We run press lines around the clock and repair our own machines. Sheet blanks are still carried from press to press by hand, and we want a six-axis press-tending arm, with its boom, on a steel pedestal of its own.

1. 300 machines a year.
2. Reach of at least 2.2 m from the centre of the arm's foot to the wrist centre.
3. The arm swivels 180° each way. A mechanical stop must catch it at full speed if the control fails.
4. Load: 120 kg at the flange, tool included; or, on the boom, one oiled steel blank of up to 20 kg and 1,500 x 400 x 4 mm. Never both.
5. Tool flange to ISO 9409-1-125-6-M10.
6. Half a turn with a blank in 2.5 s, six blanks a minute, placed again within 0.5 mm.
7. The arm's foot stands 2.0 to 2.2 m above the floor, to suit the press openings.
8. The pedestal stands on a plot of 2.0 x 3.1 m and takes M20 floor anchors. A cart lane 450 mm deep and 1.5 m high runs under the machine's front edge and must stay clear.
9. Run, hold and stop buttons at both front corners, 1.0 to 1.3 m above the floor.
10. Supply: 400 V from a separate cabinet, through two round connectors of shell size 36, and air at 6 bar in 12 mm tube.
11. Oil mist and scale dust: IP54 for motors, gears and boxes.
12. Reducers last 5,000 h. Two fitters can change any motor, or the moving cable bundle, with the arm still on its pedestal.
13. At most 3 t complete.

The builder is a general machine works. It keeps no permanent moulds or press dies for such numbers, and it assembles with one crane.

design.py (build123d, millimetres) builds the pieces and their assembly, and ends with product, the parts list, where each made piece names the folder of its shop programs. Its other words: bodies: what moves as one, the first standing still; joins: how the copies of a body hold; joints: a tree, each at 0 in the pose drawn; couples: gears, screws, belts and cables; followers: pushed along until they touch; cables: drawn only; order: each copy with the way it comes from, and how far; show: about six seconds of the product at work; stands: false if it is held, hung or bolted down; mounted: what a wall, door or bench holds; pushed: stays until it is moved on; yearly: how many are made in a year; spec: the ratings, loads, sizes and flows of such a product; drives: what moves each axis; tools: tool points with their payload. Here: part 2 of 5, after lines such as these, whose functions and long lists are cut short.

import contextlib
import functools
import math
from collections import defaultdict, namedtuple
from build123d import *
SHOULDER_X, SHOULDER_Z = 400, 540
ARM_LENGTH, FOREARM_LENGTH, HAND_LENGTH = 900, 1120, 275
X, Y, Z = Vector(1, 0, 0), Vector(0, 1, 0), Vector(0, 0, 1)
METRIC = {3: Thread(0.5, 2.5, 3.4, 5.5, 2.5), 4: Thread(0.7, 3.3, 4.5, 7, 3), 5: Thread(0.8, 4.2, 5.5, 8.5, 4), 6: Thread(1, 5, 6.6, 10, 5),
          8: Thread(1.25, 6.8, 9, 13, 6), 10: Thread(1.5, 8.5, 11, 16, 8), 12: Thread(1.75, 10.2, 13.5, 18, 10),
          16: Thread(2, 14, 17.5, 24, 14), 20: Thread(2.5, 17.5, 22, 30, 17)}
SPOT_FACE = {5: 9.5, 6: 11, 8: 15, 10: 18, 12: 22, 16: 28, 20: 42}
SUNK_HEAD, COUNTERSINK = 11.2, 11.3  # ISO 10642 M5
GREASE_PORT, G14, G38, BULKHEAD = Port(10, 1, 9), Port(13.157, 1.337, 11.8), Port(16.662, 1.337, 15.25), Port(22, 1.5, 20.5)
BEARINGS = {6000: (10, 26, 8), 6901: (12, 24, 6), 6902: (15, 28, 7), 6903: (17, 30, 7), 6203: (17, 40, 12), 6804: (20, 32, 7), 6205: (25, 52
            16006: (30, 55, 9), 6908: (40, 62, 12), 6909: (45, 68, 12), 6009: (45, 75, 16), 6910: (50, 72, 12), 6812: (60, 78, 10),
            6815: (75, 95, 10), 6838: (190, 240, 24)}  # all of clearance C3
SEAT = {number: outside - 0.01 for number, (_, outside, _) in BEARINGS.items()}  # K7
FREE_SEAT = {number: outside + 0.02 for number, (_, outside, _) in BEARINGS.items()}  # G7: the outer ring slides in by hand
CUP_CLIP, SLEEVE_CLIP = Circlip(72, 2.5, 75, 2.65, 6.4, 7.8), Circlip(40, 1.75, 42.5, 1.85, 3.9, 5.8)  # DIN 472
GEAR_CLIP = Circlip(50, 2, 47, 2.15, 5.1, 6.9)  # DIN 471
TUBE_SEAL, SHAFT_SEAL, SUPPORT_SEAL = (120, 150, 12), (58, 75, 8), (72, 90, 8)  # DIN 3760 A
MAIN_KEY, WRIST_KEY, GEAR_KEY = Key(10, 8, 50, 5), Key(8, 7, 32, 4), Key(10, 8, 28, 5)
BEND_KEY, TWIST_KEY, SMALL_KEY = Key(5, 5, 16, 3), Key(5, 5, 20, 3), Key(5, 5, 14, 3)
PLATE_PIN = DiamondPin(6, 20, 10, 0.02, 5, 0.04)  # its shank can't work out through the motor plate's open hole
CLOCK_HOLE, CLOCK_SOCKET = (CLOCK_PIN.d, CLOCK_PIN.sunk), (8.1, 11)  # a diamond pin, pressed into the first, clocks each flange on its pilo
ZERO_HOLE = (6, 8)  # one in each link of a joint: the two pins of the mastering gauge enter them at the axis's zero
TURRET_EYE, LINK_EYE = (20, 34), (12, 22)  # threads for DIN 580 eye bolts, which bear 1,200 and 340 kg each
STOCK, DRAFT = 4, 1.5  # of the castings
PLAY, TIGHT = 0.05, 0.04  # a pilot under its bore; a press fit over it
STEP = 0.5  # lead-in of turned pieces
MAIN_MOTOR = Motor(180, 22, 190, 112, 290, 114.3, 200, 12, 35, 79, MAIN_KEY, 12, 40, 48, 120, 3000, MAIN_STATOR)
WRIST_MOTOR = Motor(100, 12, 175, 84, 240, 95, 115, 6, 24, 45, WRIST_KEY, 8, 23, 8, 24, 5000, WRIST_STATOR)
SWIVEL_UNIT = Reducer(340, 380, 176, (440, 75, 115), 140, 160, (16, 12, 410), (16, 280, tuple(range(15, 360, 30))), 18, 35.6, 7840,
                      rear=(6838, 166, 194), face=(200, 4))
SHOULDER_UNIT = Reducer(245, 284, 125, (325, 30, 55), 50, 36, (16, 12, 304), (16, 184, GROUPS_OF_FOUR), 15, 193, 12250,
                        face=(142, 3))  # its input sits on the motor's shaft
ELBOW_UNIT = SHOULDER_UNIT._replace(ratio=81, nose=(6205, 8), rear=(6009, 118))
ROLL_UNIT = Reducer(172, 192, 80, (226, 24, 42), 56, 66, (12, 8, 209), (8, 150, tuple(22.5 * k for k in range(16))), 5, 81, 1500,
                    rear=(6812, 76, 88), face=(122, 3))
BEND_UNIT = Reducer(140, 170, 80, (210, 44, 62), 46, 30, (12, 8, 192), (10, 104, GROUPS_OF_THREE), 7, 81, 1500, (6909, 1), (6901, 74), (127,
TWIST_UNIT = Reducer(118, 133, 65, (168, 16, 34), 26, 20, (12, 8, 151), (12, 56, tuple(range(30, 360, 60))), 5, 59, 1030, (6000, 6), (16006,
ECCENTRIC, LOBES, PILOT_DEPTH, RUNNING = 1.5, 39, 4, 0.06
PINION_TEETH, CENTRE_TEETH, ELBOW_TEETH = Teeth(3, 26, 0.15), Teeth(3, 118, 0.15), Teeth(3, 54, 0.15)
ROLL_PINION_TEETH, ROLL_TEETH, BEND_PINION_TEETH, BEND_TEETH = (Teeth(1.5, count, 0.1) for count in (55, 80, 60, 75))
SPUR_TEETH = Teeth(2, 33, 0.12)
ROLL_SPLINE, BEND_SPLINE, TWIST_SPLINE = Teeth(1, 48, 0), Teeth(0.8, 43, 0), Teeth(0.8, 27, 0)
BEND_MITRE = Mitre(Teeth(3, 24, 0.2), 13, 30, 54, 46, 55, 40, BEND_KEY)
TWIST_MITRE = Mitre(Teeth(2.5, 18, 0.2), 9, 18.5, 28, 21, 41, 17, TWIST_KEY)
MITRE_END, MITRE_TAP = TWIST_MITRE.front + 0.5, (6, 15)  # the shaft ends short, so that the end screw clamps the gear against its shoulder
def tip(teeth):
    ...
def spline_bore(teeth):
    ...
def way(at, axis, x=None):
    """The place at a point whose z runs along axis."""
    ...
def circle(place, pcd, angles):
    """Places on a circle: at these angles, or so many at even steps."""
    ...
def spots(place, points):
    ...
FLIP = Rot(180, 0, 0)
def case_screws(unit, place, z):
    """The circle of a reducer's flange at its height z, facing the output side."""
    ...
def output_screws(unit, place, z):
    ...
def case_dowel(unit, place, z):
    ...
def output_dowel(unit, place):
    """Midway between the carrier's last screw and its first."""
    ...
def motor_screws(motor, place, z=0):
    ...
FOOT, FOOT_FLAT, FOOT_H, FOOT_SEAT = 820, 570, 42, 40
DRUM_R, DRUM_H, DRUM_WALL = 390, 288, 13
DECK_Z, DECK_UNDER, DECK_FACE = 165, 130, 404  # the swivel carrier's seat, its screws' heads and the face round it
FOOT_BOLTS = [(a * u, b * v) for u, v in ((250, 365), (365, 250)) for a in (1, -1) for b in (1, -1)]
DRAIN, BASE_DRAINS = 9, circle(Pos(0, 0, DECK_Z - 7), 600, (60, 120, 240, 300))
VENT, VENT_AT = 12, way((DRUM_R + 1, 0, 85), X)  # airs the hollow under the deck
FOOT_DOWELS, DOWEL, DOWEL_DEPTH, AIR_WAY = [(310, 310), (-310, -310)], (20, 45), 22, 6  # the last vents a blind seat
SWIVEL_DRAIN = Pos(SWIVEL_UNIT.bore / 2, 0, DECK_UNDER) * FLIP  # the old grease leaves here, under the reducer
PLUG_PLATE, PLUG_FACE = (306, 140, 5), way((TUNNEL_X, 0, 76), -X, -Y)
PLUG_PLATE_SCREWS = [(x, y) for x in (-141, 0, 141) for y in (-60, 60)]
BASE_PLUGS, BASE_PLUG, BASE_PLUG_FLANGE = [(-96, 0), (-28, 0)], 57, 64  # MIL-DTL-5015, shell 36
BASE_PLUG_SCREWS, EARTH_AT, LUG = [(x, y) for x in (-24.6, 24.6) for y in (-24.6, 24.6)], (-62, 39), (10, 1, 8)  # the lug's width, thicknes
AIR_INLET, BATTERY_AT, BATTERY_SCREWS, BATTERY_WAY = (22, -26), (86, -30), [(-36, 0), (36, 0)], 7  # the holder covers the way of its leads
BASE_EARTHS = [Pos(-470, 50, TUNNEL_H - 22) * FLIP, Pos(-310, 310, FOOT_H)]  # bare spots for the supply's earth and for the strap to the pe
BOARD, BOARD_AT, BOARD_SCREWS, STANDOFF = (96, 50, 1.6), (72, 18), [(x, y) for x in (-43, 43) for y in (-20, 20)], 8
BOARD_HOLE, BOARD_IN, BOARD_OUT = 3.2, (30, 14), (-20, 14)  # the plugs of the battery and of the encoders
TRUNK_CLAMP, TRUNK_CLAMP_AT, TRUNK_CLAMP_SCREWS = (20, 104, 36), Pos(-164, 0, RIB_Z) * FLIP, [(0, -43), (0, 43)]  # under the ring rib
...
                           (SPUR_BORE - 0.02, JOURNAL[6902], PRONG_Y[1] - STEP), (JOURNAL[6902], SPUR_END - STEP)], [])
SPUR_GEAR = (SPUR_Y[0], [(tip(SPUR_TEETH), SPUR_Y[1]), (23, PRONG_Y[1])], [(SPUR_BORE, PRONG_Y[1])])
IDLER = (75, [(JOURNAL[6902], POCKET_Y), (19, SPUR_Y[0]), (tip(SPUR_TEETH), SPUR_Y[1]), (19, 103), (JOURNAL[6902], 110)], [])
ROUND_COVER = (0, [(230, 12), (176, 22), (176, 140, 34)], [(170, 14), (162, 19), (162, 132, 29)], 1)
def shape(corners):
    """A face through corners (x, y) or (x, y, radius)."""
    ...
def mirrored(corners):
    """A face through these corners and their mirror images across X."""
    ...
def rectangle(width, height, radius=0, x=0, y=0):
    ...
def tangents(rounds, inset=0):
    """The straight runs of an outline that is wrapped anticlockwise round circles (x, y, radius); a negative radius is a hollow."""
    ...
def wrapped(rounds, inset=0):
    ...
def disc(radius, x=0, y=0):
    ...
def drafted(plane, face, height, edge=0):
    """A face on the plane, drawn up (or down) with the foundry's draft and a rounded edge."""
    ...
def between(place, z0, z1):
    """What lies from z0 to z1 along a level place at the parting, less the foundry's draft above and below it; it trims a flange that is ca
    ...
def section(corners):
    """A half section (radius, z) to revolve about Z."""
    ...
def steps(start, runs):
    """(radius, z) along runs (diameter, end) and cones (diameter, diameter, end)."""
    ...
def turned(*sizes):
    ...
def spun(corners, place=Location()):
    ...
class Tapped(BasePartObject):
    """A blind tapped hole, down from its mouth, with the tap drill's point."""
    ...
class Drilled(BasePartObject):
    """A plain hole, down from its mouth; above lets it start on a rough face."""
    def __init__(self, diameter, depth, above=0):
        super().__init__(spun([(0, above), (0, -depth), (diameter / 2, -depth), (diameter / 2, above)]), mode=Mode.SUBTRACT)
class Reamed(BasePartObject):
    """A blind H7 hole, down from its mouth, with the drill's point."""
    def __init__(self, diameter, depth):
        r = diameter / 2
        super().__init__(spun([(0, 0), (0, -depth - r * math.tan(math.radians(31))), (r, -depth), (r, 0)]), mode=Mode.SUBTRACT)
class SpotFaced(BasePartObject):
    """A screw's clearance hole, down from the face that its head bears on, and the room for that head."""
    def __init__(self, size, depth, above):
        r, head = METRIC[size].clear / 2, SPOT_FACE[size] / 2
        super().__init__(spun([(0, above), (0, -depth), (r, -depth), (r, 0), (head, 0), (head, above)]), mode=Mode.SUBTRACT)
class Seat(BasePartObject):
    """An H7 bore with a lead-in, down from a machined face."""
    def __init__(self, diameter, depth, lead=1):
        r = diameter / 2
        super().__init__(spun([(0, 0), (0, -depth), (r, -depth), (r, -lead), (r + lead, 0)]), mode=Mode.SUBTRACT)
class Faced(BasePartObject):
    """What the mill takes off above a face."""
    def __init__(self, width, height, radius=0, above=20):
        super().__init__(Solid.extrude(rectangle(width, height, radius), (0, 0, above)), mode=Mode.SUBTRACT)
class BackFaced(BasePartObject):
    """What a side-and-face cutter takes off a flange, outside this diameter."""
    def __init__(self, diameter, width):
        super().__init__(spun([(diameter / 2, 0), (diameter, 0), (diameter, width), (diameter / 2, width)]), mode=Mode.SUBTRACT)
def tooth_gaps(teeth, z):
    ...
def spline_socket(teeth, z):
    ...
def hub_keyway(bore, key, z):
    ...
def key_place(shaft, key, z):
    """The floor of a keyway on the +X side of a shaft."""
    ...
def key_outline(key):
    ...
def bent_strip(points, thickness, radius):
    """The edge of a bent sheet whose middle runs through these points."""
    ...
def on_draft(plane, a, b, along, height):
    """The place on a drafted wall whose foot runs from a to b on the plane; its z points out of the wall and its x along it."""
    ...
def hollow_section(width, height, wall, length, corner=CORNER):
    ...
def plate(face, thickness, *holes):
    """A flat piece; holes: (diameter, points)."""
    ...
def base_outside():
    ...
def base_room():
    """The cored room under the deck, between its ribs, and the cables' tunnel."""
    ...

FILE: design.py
def make_base():
    with BuildPart() as base:
        add(base_outside())
        add(base_room(), mode=Mode.SUBTRACT)
        split(bisect_by=Plane.XY)
        with Locations((0, 0, DECK_Z + PILOT_DEPTH)):
            Drilled(DECK_FACE, 0, 10)
            Seat(SWIVEL_UNIT.carrier, PILOT_DEPTH)
        with Locations(SWIVEL_AT):
            Seat(TUBE_SEAL[0], DECK_Z - TUBE_Z)
        with Locations(*output_screws(SWIVEL_UNIT, SWIVEL_AT, DECK_UNDER - DECK_Z)):
            SpotFaced(16, DECK_Z - DECK_UNDER, 5)
        with Locations(*spots(Pos(0, 0, FOOT_SEAT), FOOT_BOLTS)):
            SpotFaced(20, FOOT_SEAT, 5)
        with Locations(*FOOT_DOWELS):
            Drilled(DOWEL[0], 0, FOOT_H)
        with Locations(PLUG_FACE):
            Faced(400, 200)
        with Locations(*BASE_DRAINS):
            Drilled(DRAIN, 20, 2)
        with Locations(VENT_AT):
            Drilled(VENT, DRUM_WALL + 5, 2)
        with Locations(*spots(PLUG_FACE, PLUG_PLATE_SCREWS), *spots(TRUNK_CLAMP_AT, TRUNK_CLAMP_SCREWS)):
            Tapped(6, 13)
        with Locations(*BASE_EARTHS):
            Tapped(5, 8)
        for place, hole in ((DOG_AT, DOG_HOLE), (output_dowel(SWIVEL_UNIT, SWIVEL_AT), CLOCK_HOLE), (BASE_ZERO, ZERO_HOLE)):
            with Locations(place):
                Reamed(*hole)
        with Locations(SWIVEL_DRAIN):
            Drilled(SPOT_FACE[16], 0, 5)
            Drilled(GREASE_PORT.d, DECK_Z - DECK_UNDER)
    return base.part


PLUG_PLATE_TAPS = {4: [(x + u, y + v) for x, y in BASE_PLUGS for u, v in BASE_PLUG_SCREWS] + [(BATTERY_AT[0] + u, BATTERY_AT[1] + v)
                       for u, v in BATTERY_SCREWS],
                   3: [(BOARD_AT[0] + u, BOARD_AT[1] + v) for u, v in BOARD_SCREWS], 5: [EARTH_AT], BULKHEAD.d: [AIR_INLET]}


def make_connector_plate():
    return plate(rectangle(*PLUG_PLATE[:2], 6), PLUG_PLATE[2], (METRIC[6].clear, PLUG_PLATE_SCREWS),
                 (BASE_PLUG + 0.5, BASE_PLUGS), (BATTERY_WAY, [BATTERY_AT]), *PLUG_PLATE_TAPS.items())


def make_battery_board():
    return plate(rectangle(*BOARD[:2]), BOARD[2], (BOARD_HOLE, BOARD_SCREWS))


def round_piece(*sizes):
    with BuildPart() as piece:
        revolve(turned(*sizes))
    return piece.part


def grooved_piece(sizes, grooves):
    """grooves: (diameter of the rim, diameter of the floor, from, to)."""
    with BuildPart() as piece:
        revolve(turned(*sizes))
        for rim, floor, start, end in grooves:
            add(ring(*sorted((2 * rim - floor, floor)), start, end), mode=Mode.SUBTRACT)
    return piece.part


def clip_groove(clip, face, side):
    """The groove of a circlip that lies on this side of a bearing's face."""
    return clip.d, clip.groove, *sorted((face, face + side * clip.slot))


def make_cable_tube():
    return round_piece(*CABLE_TUBE)


def make_tube_liner():
    return round_piece(*TUBE_LINER)


def make_stop_dog():
    return round_piece(*STOP_DOG)


# ================================================================ turret
PARTING = Plane.XY.offset(PARTING_Z)
HOUSING_LEAN = math.atan2(HOUSING_FRONT - SHOULDER_X - HOUSING_R, SHOULDER_Z - PARTING_Z)
MAIN_CORED = SHOULDER_UNIT.body - 2 * STOCK
REDUCER_ROOM = [(0, 22), (RIM_ROOM / 2, 22), *((d / 2, SHOULDER_UNIT.flange[2] - STOCK) for d in (RIM_ROOM, MAIN_CORED)),
                (MAIN_CORED / 2, 94), (160, 104, 8)]
TURRET_PADS = [way((HOUSING_FRONT, y, PARTING_Z), X, Z) * Rot(0, math.degrees(HOUSING_LEAN), 0) * Pos(76, 0) for y in (-52, 76)]
TURRET_DOWELS = [case_dowel(unit, at, unit.flange[2]) for unit, at in ((SWIVEL_UNIT, SWIVEL_AT), (SHOULDER_UNIT, SHOULDER_AT))]
SHOULDER_ZERO = way((SHOULDER_X - HOUSING_R - 0.5, -45, SHOULDER_Z), -X)


def pawl_pocket():
    """What the pawl sweeps about its pivot; its two straight walls are the stops."""
    middle, half, end = PAWL_HEAD
    wall = (middle + half) * math.sin(math.radians(PAWL_SWING))
    return mirrored([(-PAWL_EYE - 3, 12, 20), (42, wall, 12), (middle - 2, wall, 12), (end + 3, 24, 80)])


def pawl_outline():
    """The flanks of its head lean by the angle of its swing."""
    (middle, half, end), slope = PAWL_HEAD, math.tan(math.radians(PAWL_SWING))
    return mirrored([(-PAWL_EYE, PAWL_EYE, PAWL_EYE - 2), (middle - half + PAWL_NECK / slope, PAWL_NECK, 12), (middle, half * slope, 3),
                     (end, (middle + half - end) * slope, 3)])


def make_stop_pawl():
    return plate(pawl_outline(), PAWL_T, (PAWL_SCREW[0], [(0, 0)]))


@functools.cache
def turret_outside():
    motor, (y0, y1), back = SWIVEL_MOTOR_AT.position, HOUSING_Y, 2 * SHOULDER_X - HOUSING_FRONT
    with BuildPart() as housing:  # the shoulder's housing: round on top, with a chin under its overhang
        lift = HOUSING_R / math.cos(HOUSING_LEAN)
        top = [(SHOULDER_X + s * (lift - HOUSING_R * math.tan(HOUSING_LEAN)), SHOULDER_Z + HOUSING_R, HOUSING_R - 2) for s in (1, -1)]
        extrude(shape([(back, DISC_Z + 4, 12), (400, DISC_Z + 4, 30), (HOUSING_FRONT, PARTING_Z - 10, 12), *top]).moved(Plane.XZ.location), 150, both=True)
        for lean in (DRAFT, -DRAFT):
            for y, side in ((y0, -1), (y1, 1)):
                split(bisect_by=Plane((0, y, PARTING_Z), z_dir=(0, -side, -math.tan(math.radians(lean)))))
            if lean > 0:
                fillet([edge for face in housing.faces().sort_by(Axis.Y)[::len(housing.faces()) - 1] for edge in face.edges()], 8)
    with BuildPart() as turret:
        revolve(section([(0, DISC_Z - 12 - STOCK), (SKIRT_R - 1, DISC_Z - 12 - STOCK), (SKIRT_R, DISC_Z), (DISC_R - 1.5, DISC_Z, 4),
                         (DISC_R, PARTING_Z), (DISC_R - 8, PARTING_Z + 3), (0, PARTING_Z + 3)]))
        add(drafted(PARTING, wrapped([(0, 0, GEAR_ROOM / 2 + 22), (motor.X, motor.Y, 104)]), TURRET_DECK - PARTING_Z, 14))
        add(drafted(PARTING, rectangle(SWIVEL_PAD, SWIVEL_PAD, 26, motor.X, motor.Y), motor.Z + STOCK - PARTING_Z, 3))
        add(drafted(PARTING, disc(92), SEAL_Z + STOCK - PARTING_Z, 3))
        add(housing.part)
        add(drafted(Plane.XY.offset(BRACKET_Z - 50), rectangle(*BRACKET_PAD[:2], 10, BRACKET_X + BRACKET_PAD[2], BRACKET_Y), 50 + STOCK, 3))
        with BuildPart():  # the rib behind the housing
            add(drafted(PARTING, rectangle(200, 40, 8, 190, 12), 330))
            split(bisect_by=Plane((95, 0, TURRET_DECK - 20), z_dir=(1.25, 0, -1)))
        x, thick, foot, peak = TURRET_RIB
        with BuildPart():
            add(drafted(PARTING, rectangle(thick + 10, peak[0] + 6, 8, x, peak[0] / 2 + 3), peak[1] - PARTING_Z))
            split(bisect_by=Plane((x, *foot), z_dir=(0, peak[1] - foot[1], foot[0] - peak[0])))
        x, y, length, width, bottom, high = BACK_STOP
        for end in (bottom, high):
            add(drafted(PARTING, rectangle(length, width, 8, x, y), end - PARTING_Z, 4))
        add(drafted(Plane.XY.offset(high + 1), rectangle(length - 36, width, 8, x, y + 30), PARTING_Z + 2 - high),
            mode=Mode.SUBTRACT)  # a channel in its back
        x, length, bottom, high = BOX_LUG
        for end in (bottom, high):
            add(drafted(PARTING, rectangle(length, 36, 6, x, BOX_Y + 6 - 18), end - PARTING_Z, 3))
            add(drafted(PARTING, rectangle(30, 60, 6, x, BOX_Y - 46), end - PARTING_Z, 3))
        # pockets under the disc
        for angle in (55, 100, 145, 235, 280, 325):
            pocket = shape([(234, -74, 14), (340, -112, 14), (368, 0, 60), (340, 112, 14), (234, 74, 14)]).moved(Rot(0, 0, angle))
            add(drafted(Plane.XY.offset(DISC_Z - 1), pocket, 40, 8), mode=Mode.SUBTRACT)
        for eye in TURRET_EYES:
            add(drafted(PARTING, disc(EYE_BOSS / 2, eye.position.X, eye.position.Y), DISC_Z - PARTING_Z))
    return turret.part


@functools.cache
def turret_rooms():
    """The cored rooms of the swivel's gears and of the shoulder's reducer."""
    motor, r, seal, pilot = SWIVEL_MOTOR_AT.position, GEAR_ROOM / 2, SEAL_CORED / 2, MOTOR_CORED / 2
    with BuildPart() as swivel:
        revolve(section([(0, DISC_Z - 20), (r, DISC_Z - 20), (r, GEAR_ROOM_Z, 8), (seal, GEAR_ROOM_Z, 5), (seal, SEAL_Z + 8), (0, SEAL_Z + 8)]))
        add(spun([(0, PARTING_Z + 1), (80, PARTING_Z + 1, 10), (80, motor.Z - 24, 10), (pilot, motor.Z - 24), (pilot, motor.Z + 8), (0, motor.Z + 8)],
                 Pos(motor.X, motor.Y)))
    with BuildPart() as shoulder:
        add(spun([*REDUCER_ROOM, (160, 179, 10), (pilot, 179, 5), (pilot, 230), (0, 230)], SHOULDER_AT))
        extrude(rectangle(*MOTOR_RECESS).moved(SHOULDER_MOTOR_AT * Pos(0, 0, STOCK)), 15)
    with BuildPart() as chin:
        x0, x1, y0, y1 = CHIN_OPENING
        extrude(shape([(x0, DISC_Z - 10), (x1, DISC_Z - 10), (x1, DISC_Z + 24, 6), (410, DISC_Z + 24, 20), (562, 350, 14),
                       (562, 500), (x0, 500)]).moved(Plane.XZ.offset(-y0).location), y0 - y1)
        add(spun([(0, 0), (HOUSING_R - 2, 0), (HOUSING_R - 2, 230), (0, 230)], SHOULDER_AT), mode=Mode.SUBTRACT)
    return swivel.part, shoulder.part, chin.part


def make_turret():
    seat = SWIVEL_AT * Pos(0, 0, SWIVEL_UNIT.flange[2])
    with BuildPart() as turret:
        add(turret_outside())
        add(turret_rooms(), mode=Mode.SUBTRACT)
        split(bisect_by=Plane(seat))
        with Locations(seat * FLIP):
            Seat(SWIVEL_UNIT.body, 48)
        with Locations(*case_screws(SWIVEL_UNIT, seat, 0)):
            Tapped(12, 24)
        with Locations((0, 0, SEAL_Z)):
            Drilled(SEAL_BOSS, 0, 10)
            Seat(*TUBE_SEAL[1:])
        with Locations(SHOULDER_AT * Pos(0, 0, SHOULDER_UNIT.flange[2]) * FLIP):
            Drilled(RIM_BORE, 0, 40)
            Seat(SHOULDER_UNIT.body, MAIN_SEAT_DEPTH)
        with Locations(*case_screws(SHOULDER_UNIT, SHOULDER_AT, SHOULDER_UNIT.flange[2])):
            Tapped(12, 24)
        for motor, pad, depth in ((SWIVEL_MOTOR_AT, (SWIVEL_PAD + 2, SWIVEL_PAD + 2, 20), 10), (SHOULDER_MOTOR_AT, MOTOR_PAD, SHOULDER_WALL)):
            with Locations(motor):
                Faced(*pad)
                Seat(MAIN_MOTOR.pilot, depth)
            with Locations(*motor_screws(MAIN_MOTOR, motor)):
                Tapped(12, 21)
        with Locations(BOX_FACE):
            Faced(120, 160)
        with Locations(BRACKET_AT * Pos(BRACKET_PAD[2], 0)):
            Faced(100, 130)
        with Locations(*spots(BOX_FACE, BOX_SCREWS), *spots(BRACKET_AT, BRACKET_SCREWS)):
            Tapped(8, 16)
        with Locations(*[p for pad in TURRET_PADS for p in spots(pad, PAD_SCREWS)]):
            Tapped(5, 8)
        with Locations(*TURRET_CLAMPS):
            Drilled(10, 20, 1)
        with Locations(*TURRET_EYES):
            Tapped(*TURRET_EYE)
        with Locations(*spots(HARNESS_AT, HARNESS_SCREWS)):
            Tapped(6, 9)
        extrude(pawl_pocket().moved(PAWL_AT), PAWL_SUNK, mode=Mode.SUBTRACT)
        with Locations(PAWL_AT):
            Drilled(PAWL_SCREW[0], PAWL_PILOT)
            Drilled(PAWL_SCREW[2], PARTING_Z + 3 - DISC_Z - PAWL_SUNK)
        with Locations(*TURRET_DOWELS):
            Reamed(*CLOCK_HOLE)
        with Locations(TURRET_ZERO, SHOULDER_ZERO):
            Reamed(*ZERO_HOLE)
        with Locations(*TURRET_GREASE, *SHOULDER_GREASE):
            Drilled(GREASE_PORT.d, 42, 2)
    return turret.part


def hobbed(blank, teeth, z0, z1):
    with BuildPart() as gear:
        add(blank)
        extrude(tooth_gaps(teeth, z0), z1 - z0, dir=Z, mode=Mode.SUBTRACT)
    return gear.part


def teeth_span(sizes, teeth):
    """From where to where a turned blank has the diameter of these teeth."""
    return [z for r, z in steps(*sizes[:2]) if r == tip(teeth) / 2]


def keyed_gear(sizes, teeth, key):
    bore, end = sizes[2][0]
    with BuildPart() as gear:
        add(hobbed(round_piece(*sizes), teeth, *teeth_span(sizes, teeth)))
        extrude(hub_keyway(bore, key, sizes[0]), end - sizes[0], mode=Mode.SUBTRACT)
    return gear.part


def make_main_pinion():
    return keyed_gear(PINION, PINION_TEETH, MAIN_KEY)


def centre_gear_blank(stock=0):
    return disc(tip(CENTRE_TEETH) / 2) - disc(CENTRE_GEAR[0] / 2 - stock) - [disc(CENTRE_WINDOWS[0] / 2).moved(p)
            for p in circle(Location(), *CENTRE_WINDOWS[1:])]


def make_centre_gear():
    width = CENTRE_GEAR[1]
    return hobbed(plate(centre_gear_blank(), width, (METRIC[10].clear, circle(Location(), *CENTRE_SCREWS))), CENTRE_TEETH, 0, width)


# A strip is the middle of a bent sheet: its plane, its corners, its thickness and the inside radius of its bends.
Strip = namedtuple("Strip", "plane points thickness radius")


def edge_of(strip):
    return bent_strip(*strip[1:]).moved(strip.plane.location)


def turret_box_strip():
    w, t = TURRET_BOX_W / 2 - TURRET_BOX_T / 2, TURRET_BOX_T
    return Strip(Plane.XZ, [(-w, -100), (-w, t / 2), (w, t / 2), (w, -100)], t, t)

def make_turret_box():
    t = TURRET_BOX_T
    with BuildPart() as box:
        extrude(edge_of(turret_box_strip()), 400, both=True)
        extrude(shape([(z or t, y) for z, y in TURRET_BOX_SIDE]).moved(way((0, 0, 0), -X, Z)), TURRET_BOX_W, both=True, mode=Mode.INTERSECT)
        with Locations(*BOX_SCREWS):
            Drilled(METRIC[8].clear, 0, t)
    return box.part


def conduit_strip():
    foot, height, shelf, _, t = CONDUIT_BRACKET
    return Strip(Plane.XZ, [(foot, t / 2), (0, t / 2), (0, height), (-shelf, height)], t, t)


BRACKET_GLAND_AT = Pos(CONDUIT_X, 0, CONDUIT_BRACKET[1] + CONDUIT_BRACKET[4] / 2)


def make_conduit_bracket():
    """The gland's seat is open to the rear, so that the conduit comes out with both its plugs on"""
    _, height, shelf, width, t = CONDUIT_BRACKET
    with BuildPart() as bracket:
        extrude(edge_of(conduit_strip()), width / 2, both=True)
        with Locations(*BRACKET_SCREWS):
            Drilled(METRIC[8].clear, 0, t)
        extrude(wrapped([(0, 0, GLAND_HOLE / 2), (-shelf, 0, GLAND_HOLE / 2)]).moved(BRACKET_GLAND_AT), -t, mode=Mode.SUBTRACT)
        with Locations(*spots(BRACKET_GLAND_AT, GLAND_SCREWS)):
            Drilled(6, t)
    return bracket.part


def stop_pad(length, width, thickness):
    with BuildPart() as flat:
        extrude(rectangle(length, width, 2), thickness)
        with Locations(*spots(Pos(0, 0, thickness), PAD_SCREWS)):
            CounterSinkHole(METRIC[5].clear / 2, COUNTERSINK / 2, counter_sink_angle=90)
    return flat.part


def make_small_pad():
    return stop_pad(*SMALL_PAD)


def make_large_pad():
    return stop_pad(*LARGE_PAD)


# ================================================================ lower arm
ARM_PLANE = Plane.XZ.offset(-ARM_PARTING)
ARM_RUNS = [[tuple(p)[:2] for p in run] for run in tangents(ARM_OUTLINE)]
ARM_PADS = [on_draft(ARM_PLANE, *ARM_RUNS[1], along, -height) * Rot(0, 0, 90) for along, height in ((45, 46), (520, 26))]
HUB_PLUGS = [hub * Pos(x, 0, -HUB_GRIP - 3) * FLIP for hub in (ARM_SHOULDER_AT, ARM_ELBOW_AT) for x in (-30, 30)]
GUIDE_AT = on_draft(ARM_PLANE, *ARM_RUNS[4], 27, -53) * Rot(0, 0, 90)
ARM_DOWELS = [output_dowel(SHOULDER_UNIT, hub) for hub in (ARM_SHOULDER_AT, ARM_ELBOW_AT)]
ARM_ZEROS = [way((-LOWER_HUB, ARM_PARTING, 0), -X), Pos(0, ARM_PARTING, ARM_LENGTH + UPPER_HUB)]  # the elbow is mastered with the forearm square to the arm
ARM_BOSS, ARM_BOSS_AT = (70, 56, 8), Pos(0, ARM_LENGTH) * Rot(0, 0, 48) * Pos(UPPER_HUB + 8, 0)
ARM_BOSS_HEIGHTS = (40, -30)  # from the parting, outward and inward
ARM_EYE = ARM_PLANE.location * ARM_BOSS_AT * way((ARM_BOSS[0] / 2, 0, 0), X)


@functools.cache
def arm_outside():
    with BuildPart() as arm:
        for y in ARM_Y:
            add(drafted(ARM_PLANE, wrapped(ARM_OUTLINE), ARM_PARTING - y, 14))
        add(drafted(ARM_PLANE, disc(LOWER_HUB - 14), ARM_PARTING - ARM_SHOULDER_AT.position.Y - PILOT_DEPTH - STOCK, 3))
        for height in ARM_BOSS_HEIGHTS:  # the boss on the upper hub, which takes the lifting eye
            add(drafted(ARM_PLANE, rectangle(*ARM_BOSS).moved(ARM_BOSS_AT), height, 4))
        add(spun([(0, PILOT_DEPTH + STOCK), (RELIEF_R, PILOT_DEPTH + STOCK, 12), (RELIEF_R + 3, 120), (0, 120)], ARM_ELBOW_AT), mode=Mode.SUBTRACT)
        for hub in (ARM_SHOULDER_AT, ARM_ELBOW_AT):  # a well for the reducer's grease
            add(spun([(0, -HUB_WELL[1]), (HUB_WELL[0] / 2 - 4, -HUB_WELL[1], 6), (HUB_WELL[0] / 2, 12), (0, 12)], hub), mode=Mode.SUBTRACT)
    return arm.part


@functools.cache
def arm_room():
    """The cored hollow with an opening in each hub."""
    with BuildPart() as room:
        for y in (ARM_Y[0] + ARM_WALL + 6, ARM_Y[1] - ARM_WALL):
            add(drafted(ARM_PLANE, wrapped(ARM_OUTLINE, ARM_WALL), ARM_PARTING - y, 8))
        add(spun([(0, -HUB_GRIP - 3), (118, -HUB_GRIP - 3, 8), (135, -8, 8), (RELIEF_R + ARM_WALL, -8, 20), (RELIEF_R + ARM_WALL + 3, 120), (0, 120)],
                 ARM_ELBOW_AT), mode=Mode.SUBTRACT)
        add(spun([(0, -HUB_GRIP - 3), (116, -HUB_GRIP - 3, 6), (128, -10), (0, -10)], ARM_SHOULDER_AT), mode=Mode.SUBTRACT)
        for cover in ARM_COVERS:
            add(spun([(0, -25), (HUB_OPENING / 2, -25), (HUB_OPENING / 2, 6), (0, 6)], cover))
    return room.part


def make_lower_arm():
    with BuildPart() as arm:
        add(arm_outside())
        add(arm_room(), mode=Mode.SUBTRACT)
        for hub in (ARM_SHOULDER_AT, ARM_ELBOW_AT):
            with Locations(hub * Pos(0, 0, PILOT_DEPTH)):
                Drilled(HUB_FACE, 0, 6)
                Seat(SHOULDER_UNIT.carrier, PILOT_DEPTH)
            with Locations(*output_screws(SHOULDER_UNIT, hub, -HUB_GRIP)):
                SpotFaced(16, HUB_GRIP, 6)
        with Locations(*HUB_PLUGS):
            Drilled(GREASE_PORT.d, HUB_GRIP)
        for cover in ARM_COVERS:
            with Locations(cover):
                Drilled(HUB_COVER[0] + 2, 0, 5)
            with Locations(*circle(cover, *HUB_COVER_SCREWS)):
                Tapped(6, 11)
        with Locations(*[p for pad in ARM_PADS for p in spots(pad, PAD_SCREWS)]):
            Drilled(5, ARM_WALL + 3, 1)
        with Locations(*spots(GUIDE_AT, GUIDE_SCREWS)):
            Drilled(8, ARM_WALL + 3, 1)
        with Locations(*ARM_DOWELS):
            Reamed(*CLOCK_HOLE)
        with Locations(*ARM_ZEROS):
            Reamed(*ZERO_HOLE)
        with Locations(ARM_EYE):
            Tapped(*LINK_EYE)
    return arm.part


def make_hub_cover():
    return plate(disc(HUB_COVER[0] / 2), HUB_COVER[1], (METRIC[6].clear, circle(Location(), *HUB_COVER_SCREWS)))


# ================================================================ elbow
ELBOW_PLANE = Plane.XZ.offset(-ELBOW_PARTING)
ELBOW_PAD = on_draft(ELBOW_PLANE, (0, -ELBOW_TOP), (1, -ELBOW_TOP), 40, ELBOW_PARTING - 22)
ELBOW_BACK_AT = way((ELBOW_BACK, 0, 0), -X)
TUBE_FOOT_AT = on_draft(ELBOW_PLANE, (TUBE_AT[0], ELBOW_TOP), (0, ELBOW_TOP), 0, ELBOW_PARTING - TUBE_AT[1]) * Rot(0, 0, 180)
BOX_BRACKET_FOOT_AT = way(BOX_BRACKET_AT.position, Y) * FLIP


@functools.cache
def elbow_outside():
    back, half_width, half_height = NOSE
    nose = rectangle(ELBOW_FRONT + 6 - back, 2 * half_height, 10, (ELBOW_FRONT + 6 + back) / 2)
    with BuildPart() as housing:
        add(drafted(ELBOW_PLANE, disc(HOUSING_R - 1), ELBOW_PARTING - ELBOW_RIM, 5))
        add(drafted(ELBOW_PLANE, shape(ELBOW_OUTLINE), ELBOW_PARTING - ELBOW_SIDE, 6))
        for y in (-half_width, half_width):
            add(drafted(ELBOW_PLANE, nose, ELBOW_PARTING - y, 4))
    return housing.part


@functools.cache
def elbow_room():
    """The cored room of the elbow's reducer and gears."""
    motor = ELBOW_MOTOR_AT
    with BuildPart() as room:
        extrude(shape([(-40, -160), (200, -160, 100), (200, 154, 45), (-40, 154)]).moved(Plane.XZ.offset(66).location), -112)
        fillet(room.edges().filter_by(Plane.XZ).filter_by(lambda e: e.center().X > -39), 8)
        extrude(rectangle(116, 328, 45).moved(way((ELBOW_BACK - 12, 0, 0), X)), 125)
        add(spun([(0, -64), (GEARS_WAY / 2 - 8, -64), (GEARS_WAY / 2, -52), (GEARS_WAY / 2, 12), (0, 12)], ELBOW_BACK_AT))
        add(spun([*REDUCER_ROOM, (160, 128, 8), (104, 128), (104, 165), (0, 165)], ELBOW_AT))
        for boss in motor_screws(MAIN_MOTOR, motor):
            add(spun([(0, -31.5), (14, -31.5, 5), (17, -10), (0, -10)], boss), mode=Mode.SUBTRACT)
        add(spun([(0, -20), (MOTOR_CORED / 2, -20), (MOTOR_CORED / 2, 14), (0, 14)], motor))
        add(spun([(0, -60), (NOSE_CORED / 2, -60), (NOSE_CORED / 2, 14), (0, 14)], FOREARM_FACE))
    return room.part


def make_elbow_housing():
    with BuildPart() as housing:
        add(elbow_outside())
        add(elbow_room(), mode=Mode.SUBTRACT)
        with Locations(ELBOW_AT * Pos(0, 0, ELBOW_UNIT.flange[2]) * FLIP):
            Drilled(RIM_BORE, 0, 40)
            Seat(ELBOW_UNIT.body, MAIN_SEAT_DEPTH)
        with Locations(ELBOW_MOTOR_AT):
            Faced(*MOTOR_PAD)
            Seat(MAIN_MOTOR.pilot, 10)
        with Locations(FOREARM_FACE):
            Faced(260, 260)
            Seat(FOREARM_SPIGOT[0], FOREARM_SPIGOT[1] + 2)
        with Locations(ELBOW_BACK_AT * Pos(10, 0)):
            Faced(2 * (-ELBOW_PARTING + 6), 400)
        with Locations(*case_screws(ELBOW_UNIT, ELBOW_AT, ELBOW_UNIT.flange[2]), *spots(FOREARM_FACE, FOREARM_SCREWS)):
            Tapped(12, 28)
        with Locations(*motor_screws(MAIN_MOTOR, ELBOW_MOTOR_AT)):
            Tapped(12, 21)
        with Locations(*spots(ELBOW_BACK_AT, MOTOR_PLATE_SCREWS)):
            Tapped(6, 17)
        with Locations(*spots(ELBOW_BACK_AT, [(y, -z) for y, z in MOTOR_PLATE_DOWELS])):
            Drilled(6, 12)
        with Locations(*spots(TUBE_FOOT_AT, TUBE_FOOT_SCREWS), *[p * FLIP for p in spots(BOX_BRACKET_FOOT_AT, BOX_BRACKET_SCREWS)]):
            Tapped(8, 14)
        with Locations(*spots(ELBOW_PAD, PAD_SCREWS)):
            Tapped(5, 10)
        with Locations(*ELBOW_GREASE):
            Drilled(GREASE_PORT.d, 20, 1)
        with Locations(case_dowel(ELBOW_UNIT, ELBOW_AT, ELBOW_UNIT.flange[2]), FOREARM_FACE * FOREARM_DOWEL):
            Reamed(*CLOCK_HOLE)
        with Locations(ELBOW_ZERO):
            Reamed(*ZERO_HOLE)
        with Locations(ELBOW_EYE):
            Tapped(*LINK_EYE)
    return housing.part


def make_elbow_gear():
    return keyed_gear(ELBOW_GEAR, ELBOW_TEETH, GEAR_KEY)


CUP_SEAT = WRIST_MOTORS[2] * Pos(0, 0, -MOTOR_SEAT_DEPTH - CUP_COLLAR[1])
CUP_GROOVES, BEND_GEAR_GROOVES = [clip_groove(CUP_CLIP, CUP_BEARING[1], 1)], [clip_groove(GEAR_CLIP, CUP_BEARING[0], -1)]


def make_bearing_cup():
    return grooved_piece(BEARING_CUP, CUP_GROOVES)


def make_motor_plate():
    width, height, t = MOTOR_PLATE
    with BuildPart() as flat:
        extrude(rectangle(width, height, 10), t)
        with Locations(*WRIST_MOTORS[:2]):
            Seat(WRIST_MOTOR.pilot, t)
        with Locations(WRIST_MOTORS[2]):
            Seat(WRIST_MOTOR.pilot, MOTOR_SEAT_DEPTH)
        with Locations(CUP_SEAT):
            Drilled(CUP_COLLAR[0] + 1, 0, CUP_COLLAR[1])
            Seat(CUP_BORE, t, STEP)
        with Locations(*[p for motor in WRIST_MOTORS for p in motor_screws(WRIST_MOTOR, motor)]):
            Tapped(6, 16)
        with Locations(*MOTOR_PLATE_SCREWS):
            Drilled(METRIC[6].clear, 0, t)
        for point, d in zip(MOTOR_PLATE_DOWELS, (PLATE_PIN.d, PLATE_PIN.head)):
            with Locations(point):
                Drilled(d, 0, t)
    return flat.part


def make_roll_pinion():
    return keyed_gear(ROLL_PINION, ROLL_PINION_TEETH, WRIST_KEY)


def make_bend_pinion():
    return keyed_gear(BEND_PINION, BEND_PINION_TEETH, WRIST_KEY)


def neck(spline):
    return spline.module * (spline.count - 2.6)


def set_screw_place(shaft):
    """Where a hub's set screw bears in the relief in front of a long shaft's rear spline."""
    return way((0, neck(shaft.spline) / 2, shaft.start + SPLINE_LENGTH + SPLINE_RELIEF / 2 - MOTOR_PLATE_AT.position.X), Y)


COUPLING_SCREW = way((0, WRIST_MOTOR.shaft / 2, 25), Y)


def shaft_gear(sizes, teeth, shaft, grooves=()):
    (_, floor), (_, end), _ = sizes[2][-3:]
    with BuildPart() as gear:
        add(hobbed(grooved_piece(sizes, grooves), teeth, *teeth_span(sizes, teeth)))
        extrude(spline_socket(shaft.spline, floor), end - floor, dir=Z, mode=Mode.SUBTRACT)
        with Locations(set_screw_place(shaft)):
            Drilled(SET_SCREW, 1, 12)
    return gear.part


def make_roll_gear():
    return shaft_gear(ROLL_GEAR, ROLL_TEETH, ROLL_SHAFT)


def make_bend_gear():
    return shaft_gear(BEND_GEAR, BEND_TEETH, BEND_SHAFT, BEND_GEAR_GROOVES)


COUPLING_KEYWAY = WRIST_MOTOR.reach - 2
COUPLING_UNDERCUT = (WRIST_MOTOR.shaft, 32, COUPLING_KEYWAY, COUPLING_KEYWAY + 4)  # the slotting tool runs out in it


def make_coupling():
    start, _, ((bore, deep), (_, end)) = COUPLING
    with BuildPart() as coupling:
        add(grooved_piece(COUPLING, [COUPLING_UNDERCUT]))
        extrude(hub_keyway(bore, WRIST_KEY, start), COUPLING_KEYWAY - start, mode=Mode.SUBTRACT)
        extrude(spline_socket(TWIST_SPLINE, deep), end - deep, dir=Z, mode=Mode.SUBTRACT)
        with Locations(COUPLING_SCREW, set_screw_place(TWIST_SHAFT)):
            Drilled(SET_SCREW, 1, 12)
    return coupling.part


def shaft_sizes(shaft):
    start, end, spline, d, bore, pilot = shaft
    reach = SPLINE_LENGTH + SPLINE_RELIEF
    seat = [(tip(spline), pilot + TIGHT, start + reach + 1), (pilot + TIGHT, start + reach + SHAFT_PILOT)] if pilot else []
    return start, [(tip(spline), start + reach), *seat, (d, end - reach), (tip(spline), end)], [(bore, end)]


def shaft_reliefs(shaft):
    """The grooves that the hob runs out in."""
    return [(tip(shaft.spline), neck(shaft.spline), z, z + SPLINE_RELIEF) for z in (shaft.start + SPLINE_LENGTH, shaft.end - SPLINE_LENGTH - SPLINE_RELIEF)]


def long_shaft(shaft):
    rear = hobbed(grooved_piece(shaft_sizes(shaft), shaft_reliefs(shaft)), shaft.spline, shaft.start, shaft.start + SPLINE_LENGTH)
    return hobbed(rear, shaft.spline, shaft.end - SPLINE_LENGTH, shaft.end)


def sleeve_way():
    """(diameter, z) from the roll shaft's front: the way that the seal sleeve slides along, its seat and its shoulder."""
    (bore, length), front, shoulder = SEAL_SLEEVE[2][0], ROLL_SHAFT.end - SPLINE_LENGTH - SPLINE_RELIEF, ROOT_X + SEAL_SLEEVE[0]
    return [(bore - 1.3, front), (bore - 0.3, front - 3), (bore - 0.3, ROOT_X + length + 2), (bore - PLAY, ROOT_X + length), (bore - PLAY, shoulder),
            (ROLL_SHAFT.d - 2 * STEP, shoulder), (ROLL_SHAFT.d + 2 * STEP, shoulder - 2 * STEP)]


def make_roll_shaft():
    corners = [(d / 2, z) for d, z in sleeve_way()]
    with BuildPart() as shaft:
        add(long_shaft(ROLL_SHAFT))
        revolve(section([*corners, (corners[-1][0], corners[0][1])]), mode=Mode.SUBTRACT)
    return shaft.part


def make_bend_shaft():
    return long_shaft(BEND_SHAFT)


STEADY_GROOVE = (STEADY_X - 0.1, STEADY_X + STEADY[2] + 0.1)


def make_twist_shaft():
    with BuildPart() as shaft:
        add(long_shaft(TWIST_SHAFT))
        add(ring(STEADY[0], TWIST_SHAFT.d + 1, *STEADY_GROOVE), mode=Mode.SUBTRACT)
    return shaft.part


def make_seal_sleeve():
    return round_piece(*SEAL_SLEEVE)


def make_tube_foot():
    return plate(rectangle(*TUBE_FOOT[:2], 8), TUBE_FOOT[2], (METRIC[8].clear, TUBE_FOOT_SCREWS))


def make_tube_socket():
    return hollow_section(*TUBE_SOCKET)


BAR_GUIDE_AT = Pos((GUIDE_FOOT[0] - TUBE_SOCKET[0]) / 2 - GUIDE_BAR[0], 0, GUIDE_BAR[2])


def make_guide_bar():
    length, width, thickness = GUIDE_BAR
    near, far = -TUBE_SOCKET[0] / 2, -TUBE_SOCKET[0] / 2 - length
    root = TUBE_SOCKET[1] / 2 - TUBE_SOCKET[4]
    return plate(mirrored([(far, width / 2, 10), (far + GUIDE_FOOT[0], width / 2), (near, root)]), thickness,
                 (8, spots(Pos(BAR_GUIDE_AT.position.X, 0), GUIDE_SCREWS)))


def make_bent_tube():
    d, wall, rise, run, radius = BENT_TUBE
    with BuildPart() as tube:
        with BuildLine(Plane.YZ):
            FilletPolyline((0, 0), (0, rise), (run, rise), radius=radius)
        with BuildSketch():
            Circle(d / 2)
            Circle(d / 2 - wall, mode=Mode.SUBTRACT)
        sweep()
    return tube.part


ROOF_TOP, ROOF_SIDE = HOOD[2] - HOOD_BELOW + HOOD_T / 2, HOOD[1] + HOOD_T / 2
ROOF_STRIP = Strip(Plane.YZ, [(0, ROOF_TOP), (ROOF_SIDE, ROOF_TOP), (ROOF_SIDE, -HOOD_BELOW - HOOD_SKIRT)], HOOD_T, HOOD[3])


def make_hood_back():
    return plate(rectangle(HOOD[0] - HOOD_T, HOOD[2] + HOOD_SKIRT, 0, -HOOD_T / 2, HOOD_BELOW + (HOOD_SKIRT - HOOD[2]) / 2), HOOD_T)


def make_hood_cheek():
    _, width, height, radius = HOOD
    return plate(shape([(0, -HOOD_BELOW), (width, -HOOD_BELOW), (width, height - HOOD_BELOW, radius), (0, height - HOOD_BELOW)]), HOOD_T)


def make_hood_roof():
    with BuildPart() as roof:
        extrude(edge_of(ROOF_STRIP), HOOD[0] / 2, both=True)
        with Locations(*DIVIDER_SCREWS):
            Drilled(METRIC[6].clear, 0, HOOD_T)
    return roof.part


def box_strip():
    t = BOX_BRACKET_T
    return Strip(Plane.XZ, [(t / 2, BOX_BRACKET_FOOT[0]), (t / 2, t / 2), (400, t / 2)], t, BOX_BRACKET_R)


BOX_FOOT_HOLES = [way((0, y, z), -X) for z, y in BOX_BRACKET_SCREWS]


def make_box_bracket():
    t = BOX_BRACKET_T
    with BuildPart() as bracket:
        extrude(edge_of(box_strip()), 120, both=True)
        extrude(shape(BOX_BRACKET), BOX_BRACKET_FOOT[0], mode=Mode.INTERSECT)
        with Locations(*BOX_FOOT_HOLES):
            Drilled(METRIC[8].clear, t)
        with Locations(*spots(Pos(*ELBOW_BOX_AT), ELBOW_BOX_SCREWS)):
            Drilled(METRIC[5].clear, 0, t)
        with Locations(*spots(Pos(*COUPLER_AT), COUPLER_SCREWS)):
            Drilled(4, 0, t)
    return bracket.part


# ================================================================ forearm
ALONG_X = way((0, 0, 0), X)


@functools.cache
def forearm_outside():
    root, end, r = ELBOW_FRONT, FOREARM_END, ROLL_UNIT.flange[0] / 2
    side, corner = FOREARM_FLANGE
    with BuildPart() as flange:
        for height in (side / 2, -side / 2):
            add(drafted(Plane.XY, rectangle(FOREARM_GRIP + 12, side, 3, root - 6 + (FOREARM_GRIP + 12) / 2), height))
        extrude(rectangle(side + 2, side - 2, corner).moved(FOREARM_FACE), 40, both=True, mode=Mode.INTERSECT)
    with BuildPart() as forearm:
        add(spun([(0, root - 16), (64, root - 16), (66, root + 10), (FOREARM_R + 4, root + 10), (FOREARM_R + 4, root + 30),
                  (FOREARM_R, root + 40, 30), (FOREARM_R, end - 150, 200), (r - 6, end - 70, 60),
                  (r - 6, end - 32, 4), (r, end - 28, 3), (r, end + 8), (0, end + 8)], ALONG_X))
        add(between(ALONG_X, root - FOREARM_SPIGOT[1] - STOCK, end + STOCK + 2), mode=Mode.INTERSECT)
        add(flange.part)
        x, height, length, width = VALVE_PAD
        add(drafted(Plane.XY.offset(70), rectangle(length, width, 10, x), height + STOCK - 70, 2))
    return forearm.part


@functools.cache
def forearm_room():
    root, end, r = ELBOW_FRONT, FOREARM_END, FOREARM_R - FOREARM_WALL
    seat = ROLL_UNIT.body / 2 - 4
    return spun([(0, root - 20), (ROOT_CORED / 2, root - 20), (ROOT_CORED / 2, root + 17), (r, root + 20, 12), (r, end - 148, 200),
                 (seat, end - 72, 60), (seat, end + 10), (0, end + 10)], ALONG_X)


def make_forearm():
    d, length = FOREARM_SPIGOT
    with BuildPart() as forearm:
        add(forearm_outside())
        add(forearm_room(), mode=Mode.SUBTRACT)
        add(spun([(0, -30), (160, -30), (160, 0), ((d - PLAY) / 2, 0), ((d - PLAY) / 2, 1 - length), ((d - PLAY) / 2 - 1, -length), (0, -length)],
                 FOREARM_FACE), mode=Mode.SUBTRACT)
        with Locations(FOREARM_FACE * Pos(0, 0, -length) * FLIP):
            Seat(FREE_SEAT[6812], ROOT_SEAT)
        with Locations(FOREARM_FACE * Pos(0, 0, ROOT_SEAT - length) * FLIP):
            Seat(SHAFT_SEAL[1], ROOT_SEAL - ROOT_SEAT, STEP)
        with Locations(FOREARM_FACE * Pos(0, 0, FOREARM_GRIP)):
            BackFaced(*FOREARM_BACK_FACE)
            with Locations(*FOREARM_SCREWS):
                Drilled(METRIC[12].clear, FOREARM_GRIP)
        with Locations(way((FOREARM_END, 0, 0), X)):
            Faced(260, 260)
            Seat(ROLL_UNIT.body, ROLL_SEAT_DEPTH)
        with Locations(*case_screws(ROLL_UNIT, ROLL_AT, ROLL_UNIT.flange[2])):
            Tapped(8, 19)
        with Locations(FOREARM_FACE * FOREARM_DOWEL * FLIP):
            Reamed(*CLOCK_SOCKET)
        with Locations(case_dowel(ROLL_UNIT, ROLL_AT, ROLL_UNIT.flange[2])):
            Reamed(*CLOCK_HOLE)
        with Locations(FOREARM_ZERO):
            Reamed(*ZERO_HOLE)
        with Locations(VALVE_AT):
            Faced(160, 90)
        with Locations(*spots(VALVE_AT, VALVE_SCREWS)):
            Tapped(8, 14)
    return forearm.part


AIR_UNIT_HOLES = [p for at in (EJECTOR_AT, VALVE_BODY_AT, SERVICE_BOX_AT) for p in spots(VALVE_FACE * Pos(*at), AIR_UNIT_SCREWS)]


def valve_strip():
    x0, _, right, left, height, t = VALVE_BRACKET
    return Strip(Plane.YZ.offset(x0), [(-right, t / 2), (left - t / 2, t / 2), (left - t / 2, height)], t, t)


def make_valve_bracket():
    x0, x1, *_, t = VALVE_BRACKET
    with BuildPart() as bracket:
        extrude(edge_of(valve_strip()), x1 - x0, dir=X)
        with Locations(*VALVE_SCREWS):
            Drilled(METRIC[8].clear, 0, t)
        with Locations(*AIR_UNIT_HOLES):
            Drilled(4, t)
    return bracket.part


# ================================================================ wrist
ALONG_Y = way((0, 0, 0), Y)

RING_AT, HEAD_AT = way((RING_X, 0, 0), -X), way((0, HEAD_Y, 0), Y)


@functools.cache
def wrist_outside():
    face, side, back = RING_X - PILOT_DEPTH - STOCK - 1, BEND_AT.position.Y - PILOT_DEPTH - STOCK - 1, RING_X + RING_GRIP + STOCK + 1
    with BuildPart() as wrist:
        add(spun([(0, face), (RING_R, face), (RING_R, back), (0, back)], ALONG_X) & between(ALONG_X, face, back))
        add(spun([(0, RING_X), (65, RING_X), (65, back, 3), (NECK_R, RING_X + 52, 30), (NECK_R, -30), (0, -30)], ALONG_X))
        add(spun([(0, side), (HEAD_R + 8, side), (HEAD_R + 8, -42, 4), (HEAD_R, -34, 6), (HEAD_R, HEAD_Y + STOCK + 1, 8), (0, HEAD_Y + STOCK + 1)],
                 ALONG_Y) & between(ALONG_Y, side, HEAD_Y + STOCK + 1))
    return wrist.part


@functools.cache
def wrist_room():
    r = NECK_BORE / 2
    with BuildPart() as room:
        add(spun([(0, RING_X - 14), (r - 4, RING_X - 14), (r - 4, RING_X + 46), (r + 0.5, RING_X + 50), (r + 0.5, -27, 3), (0, -27)], ALONG_X))
        add(spun([(0, -70), (r + 2, -70), (r + 2, 32, 5), (SLEEVE_PILOT / 2 - 4, 32), (SLEEVE_PILOT / 2 - 4, 62), (0, 62)], ALONG_Y))
    return room.part


def make_wrist_body():
    with BuildPart() as wrist:
        add(wrist_outside())
        add(wrist_room(), mode=Mode.SUBTRACT)
        for place, unit in ((RING_AT, ROLL_UNIT), (BEND_AT, BEND_UNIT)):
            with Locations(place * Pos(0, 0, PILOT_DEPTH)):
                Drilled(unit.carrier + RIM_FACE, 0, 10)
                Seat(unit.carrier, PILOT_DEPTH)
        with Locations(RING_AT):
            Drilled(*NECK_RECESS)
        with Locations(RING_AT * Pos(0, 0, -NECK_RECESS[1])):
            Seat(NECK_BORE, 42)
        with Locations(*circle(RING_AT * Pos(0, 0, -NECK_RECESS[1]), *NECK_SCREWS)):
            Tapped(5, 10)
        with Locations(RING_AT * Pos(0, 0, -RING_GRIP) * FLIP):
            BackFaced(*RING_BACK_FACE)
        with Locations(*output_screws(ROLL_UNIT, RING_AT, -RING_GRIP)):
            Drilled(METRIC[8].clear, RING_GRIP)
        with Locations(*circle(BEND_AT, *BEND_UNIT.out[1:])):
            Tapped(10, 19)
        with Locations(HEAD_AT):
            Drilled(2 * HEAD_R + 4, 0, 10)
            Seat(SLEEVE_PILOT, 22)
        with Locations(*circle(HEAD_AT, *SLEEVE_SCREWS)):
            Tapped(5, 12)
        with Locations(*BEND_GREASE):
            Drilled(GREASE_PORT.d, 30, 1)
        with Locations(output_dowel(ROLL_UNIT, RING_AT), output_dowel(BEND_UNIT, BEND_AT)):
            Reamed(*CLOCK_HOLE)
        with Locations(*WRIST_ZEROS):
            Reamed(*ZERO_HOLE)
    return wrist.part


def make_neck_sleeve():
    with BuildPart() as sleeve:
        revolve(turned(*NECK_SLEEVE))
        with Locations(*circle(Pos(0, 0, NECK_SLEEVE[0] + 5.5) * FLIP, *NECK_SCREWS)):
            SpotFaced(5, 4.5, 6)
    return sleeve.part


def mitre_key(mitre, back, side):
    """The keyseat under a mitre gear that lies on this side of its back face."""
    return key_place(mitre.bore, mitre.key, back + side * (mitre.key.length / 2 + 1))


BEND_STUB_KEY, TWIST_STUB_KEY = (mitre_key(mitre, -mitre.back, 1) for mitre in (BEND_MITRE, TWIST_MITRE))
CROSS_SHAFT_KEY, SPUR_KEY = mitre_key(TWIST_MITRE, TWIST_MITRE.back, -1), key_place(SPUR_BORE, SMALL_KEY, sum(SPUR_Y) / 2)
SLEEVE_GROOVES = [clip_groove(SLEEVE_CLIP, TWIST_MITRE.back, -1)]
TWIST_STUB_END, CROSS_SHAFT_ENDS = Pos(0, 0, -MITRE_END), [Pos(0, 0, MITRE_END) * FLIP, Pos(0, 0, SPUR_END - STEP)]
BEND_SOCKET, TWIST_SOCKET = 25, 16  # the depths of the stubs' splines; each ends in an undercut, in which the shaper's tool runs out
BEND_UNDERCUT = (spline_bore(BEND_SPLINE), 37, BEND_STUB[0] + BEND_SOCKET, BEND_STUB[0] + BEND_SOCKET + 4)
TWIST_UNDERCUT = (spline_bore(TWIST_SPLINE), 25, TWIST_STUB[0] + TWIST_SOCKET, TWIST_STUB[0] + TWIST_SOCKET + 3)


def stub(sizes, spline, undercut, key, place):
    with BuildPart() as shaft:
        add(grooved_piece(sizes, [undercut]))
        extrude(spline_socket(spline, sizes[0]), undercut[2] - sizes[0], dir=Z, mode=Mode.SUBTRACT)
        extrude(key_outline(key).moved(place), key.h, mode=Mode.SUBTRACT)
    return shaft.part


def make_bend_stub():
    return stub(BEND_STUB, BEND_SPLINE, BEND_UNDERCUT, BEND_KEY, BEND_STUB_KEY)


def make_twist_stub():
    with BuildPart() as shaft:
        add(stub(TWIST_STUB, TWIST_SPLINE, TWIST_UNDERCUT, TWIST_KEY, TWIST_STUB_KEY))
        with Locations(TWIST_STUB_END):
            Tapped(*MITRE_TAP)
    return shaft.part


def make_gear_sleeve():
    with BuildPart() as sleeve:
        add(grooved_piece(GEAR_SLEEVE, SLEEVE_GROOVES))
        with Locations(*circle(Pos(0, 0, HEAD_Y + SLEEVE_GRIP), *SLEEVE_SCREWS)):
            SpotFaced(5, SLEEVE_GRIP, 10)
    return sleeve.part


def make_cross_shaft():
    with BuildPart() as shaft:
        revolve(turned(*CROSS_SHAFT))
        for key, place in ((TWIST_KEY, CROSS_SHAFT_KEY), (SMALL_KEY, SPUR_KEY)):
            extrude(key_outline(key).moved(place), key.h, mode=Mode.SUBTRACT)
        with Locations(*CROSS_SHAFT_ENDS):
            Tapped(*MITRE_TAP)
    return shaft.part


def make_spur_gear():
    return keyed_gear(SPUR_GEAR, SPUR_TEETH, TWIST_KEY)


def make_idler():
    return hobbed(round_piece(*IDLER), SPUR_TEETH, *SPUR_Y)


BEND_SEAT = BEND_AT * Pos(0, 0, BEND_UNIT.flange[1])
TWIST_SEAT = TWIST_AT * Pos(0, 0, TWIST_UNIT.flange[2]) * FLIP
TWIST_SEAT_DEPTH, BEND_CASE_AT = 32, BEND_AT * Rot(0, 0, -90)
BEND_CASE_DOWEL = case_dowel(BEND_UNIT, BEND_CASE_AT, BEND_UNIT.flange[1]) * FLIP
DISC_THROUGH = circle(BEND_SEAT, BEND_UNIT.case[2], (75, 165, 195, 285))  # screw holes that go right through the disc


def oval(radius):
    return wrapped([(0, 0, radius), (TWIST_X, 0, radius)])


@functools.cache
def tilting_outside():
    (r, inner), outer, end = DISC_PRONG, BEND_SEAT.position.Y - STOCK, TWIST_SEAT.position.X + STOCK
    with BuildPart() as bridge:  # chamfered so that it clears the neck at both ends of the bend
        for height in (90, -90):
            add(drafted(Plane.XY, shape([(80, -97), (150, -97, 40), (175, -40), (175, 62), (80, 62)]), height))
        extrude(shape([(85, -31, 10), (84, 0), (85, 31, 10), (128, 74, 20), (180, 74), (180, -74), (128, -74, 20)]).moved(Plane.XZ.location),
                110, both=True, mode=Mode.INTERSECT)
    with BuildPart() as prong:
        extrude(oval(PRONG_R).moved(ALONG_Y), 120)
        add(between(ALONG_Y, PRONG_Y[0] - 1.75, PRONG_Y[1] + STOCK + 1), mode=Mode.INTERSECT)
    with BuildPart() as housing:
        add(spun([(0, outer - 2), (r, outer - 2), (r, inner + 1, 6), (0, inner + 1)], ALONG_Y) & between(ALONG_Y, outer - 2, inner))
        add(bridge.part)
        add(spun([(0, 100), (46.5, 100), (BARREL_R, 146, 25), (BARREL_R, end + 1), (0, end + 1)], ALONG_X) & between(ALONG_X, 100, end + 1))
        add(prong.part)
    return housing.part


@functools.cache
def tilting_rooms():
    """The cored bores of the two reducers, the twist mitres' room and the spur gears' pocket."""
    with BuildPart() as twist:
        add(spun([(0, 98), (30, 98, 10), (35, 172, 4), (TWIST_UNIT.body / 2 - 4, 178), (TWIST_UNIT.body / 2 - 4, 219), (0, 219)], ALONG_X))
    with BuildPart() as bend:
        add(spun([(0, -112), (BEND_UNIT.body / 2 - 4, -112), (BEND_UNIT.body / 2 - 4, -56), (0, -56)], ALONG_Y))
    with BuildPart() as pocket:
        extrude(oval(GEAR_POCKET / 2 - 3).moved(way((0, POCKET_Y + 3, 0), Y)), 28)
    return twist.part, bend.part, pocket.part


def make_tilting_housing():
    floor = way((0, POCKET_Y, 0), Y)
    with BuildPart() as housing:
        add(tilting_outside())
        add(tilting_rooms(), mode=Mode.SUBTRACT)
        with Locations(BEND_SEAT):
            Drilled(2 * DISC_PRONG[0] + 6, 0, 10)
            Seat(BEND_UNIT.body, BEND_UNIT.flange[1] - 2)
        with Locations(*circle(BEND_SEAT, BEND_UNIT.case[2], BEND_UNIT.case[0])):
            Tapped(8, 19)
        with Locations(*DISC_THROUGH):
            Drilled(METRIC[8].drill, 42)
        with Locations(TWIST_SEAT):
            Drilled(2 * BARREL_R + 6, 0, 10)
            Seat(TWIST_UNIT.body, TWIST_SEAT_DEPTH)
        with Locations(*case_screws(TWIST_UNIT, TWIST_AT, TWIST_UNIT.flange[2])):
            Tapped(8, 19)
        with Locations(SIDE_FACE * Pos(SPUR_PITCH, 0)):
            Faced(300, 160)
        extrude(oval(GEAR_POCKET / 2).moved(floor), 30, mode=Mode.SUBTRACT)
        with Locations(floor):
            Seat(SEAT[6815], POCKET_Y - SUPPORT_Y, STEP)
        with Locations(way((0, SUPPORT_Y, 0), Y)):
            Seat(*SUPPORT_SEAL[1:], STEP)
            Drilled(SUPPORT_SEAL[1] - 8, 16)
        with Locations(floor * Pos(SPUR_PITCH, 0)):
            Seat(FREE_SEAT[6902], BEARINGS[6902][2], STEP)
            Drilled(24, BEARINGS[6902][2] + 1.5)
        with Locations(floor * Pos(TWIST_X, 0)):
            Drilled(SLEEVE_POCKET, POCKET_Y - HEAD_Y)
        with Locations(way((TWIST_X, HEAD_Y, 0), Y)):
            Seat(SLEEVE_PILOT, 40)
        with Locations(*circle(way((TWIST_X, HEAD_Y, 0), Y), *SLEEVE_SCREWS), *spots(SIDE_FACE, SIDE_COVER_SCREWS)):
            Tapped(5, 13)
        with Locations(*spots(SIDE_FACE, SIDE_COVER_DOWELS)):
            Drilled(6, 10)
        with Locations(*TWIST_GREASE):
            Drilled(GREASE_PORT.d, 56, 1)
        with Locations(*SPUR_GREASE):
            Drilled(GREASE_PORT.d, 20, 1)
        with Locations(BEND_CASE_DOWEL, case_dowel(TWIST_UNIT, TWIST_AT, TWIST_UNIT.flange[2])):
            Reamed(*CLOCK_HOLE)
        with Locations(*HAND_ZEROS):
            Reamed(*ZERO_HOLE)
    return housing.part


SIDE_COVER_GRIP, SIDE_COVER_SEAT, SPUR_AXES = 8.5, BEARINGS[6902][2] + 0.3, [(k * SPUR_PITCH, 0) for k in range(3)]


def make_side_cover():
    with BuildPart() as cover:
        extrude(oval(PRONG_R), SIDE_COVER_T)
        chamfer(cover.edges().group_by(Axis.Z)[-1], 2)
        with Locations(*spots(FLIP, SPUR_AXES)):
            Seat(FREE_SEAT[6902], SIDE_COVER_SEAT, STEP)
            Drilled(*SIDE_COVER_RELIEF)
        with Locations(*spots(Pos(0, 0, SIDE_COVER_GRIP), SIDE_COVER_SCREWS)):
            SpotFaced(5, SIDE_COVER_GRIP, 10)
        with Locations(*spots(FLIP, [(x, -y) for x, y in SIDE_COVER_DOWELS])):
            Drilled(6, 9)
    return cover.part


def make_round_cover():
    with BuildPart() as cover:
        revolve(turned(*ROUND_COVER))
        with Locations(*circle(Location(), BEND_UNIT.case[2], BEND_UNIT.case[0])):
            Drilled(METRIC[8].clear, 0, ROUND_COVER[1][0][1])
        with Locations(*COVER_GREASE):
            Drilled(GREASE_PORT.d, 8)
    return cover.part


FLANGE_THREADS, FLANGE_DOWEL = circle(Location(), FLANGE_PCD, range(0, 360, 60)), Pos(0, FLANGE_PCD / 2)
FLANGE_SCREWS, FLANGE_CLOCK = circle(Pos(0, 0, FLANGE_GRIP - FLANGE_T), *TWIST_UNIT.out[1:]), output_dowel(TWIST_UNIT, Pos(0, 0, -FLANGE_T) * FLIP)
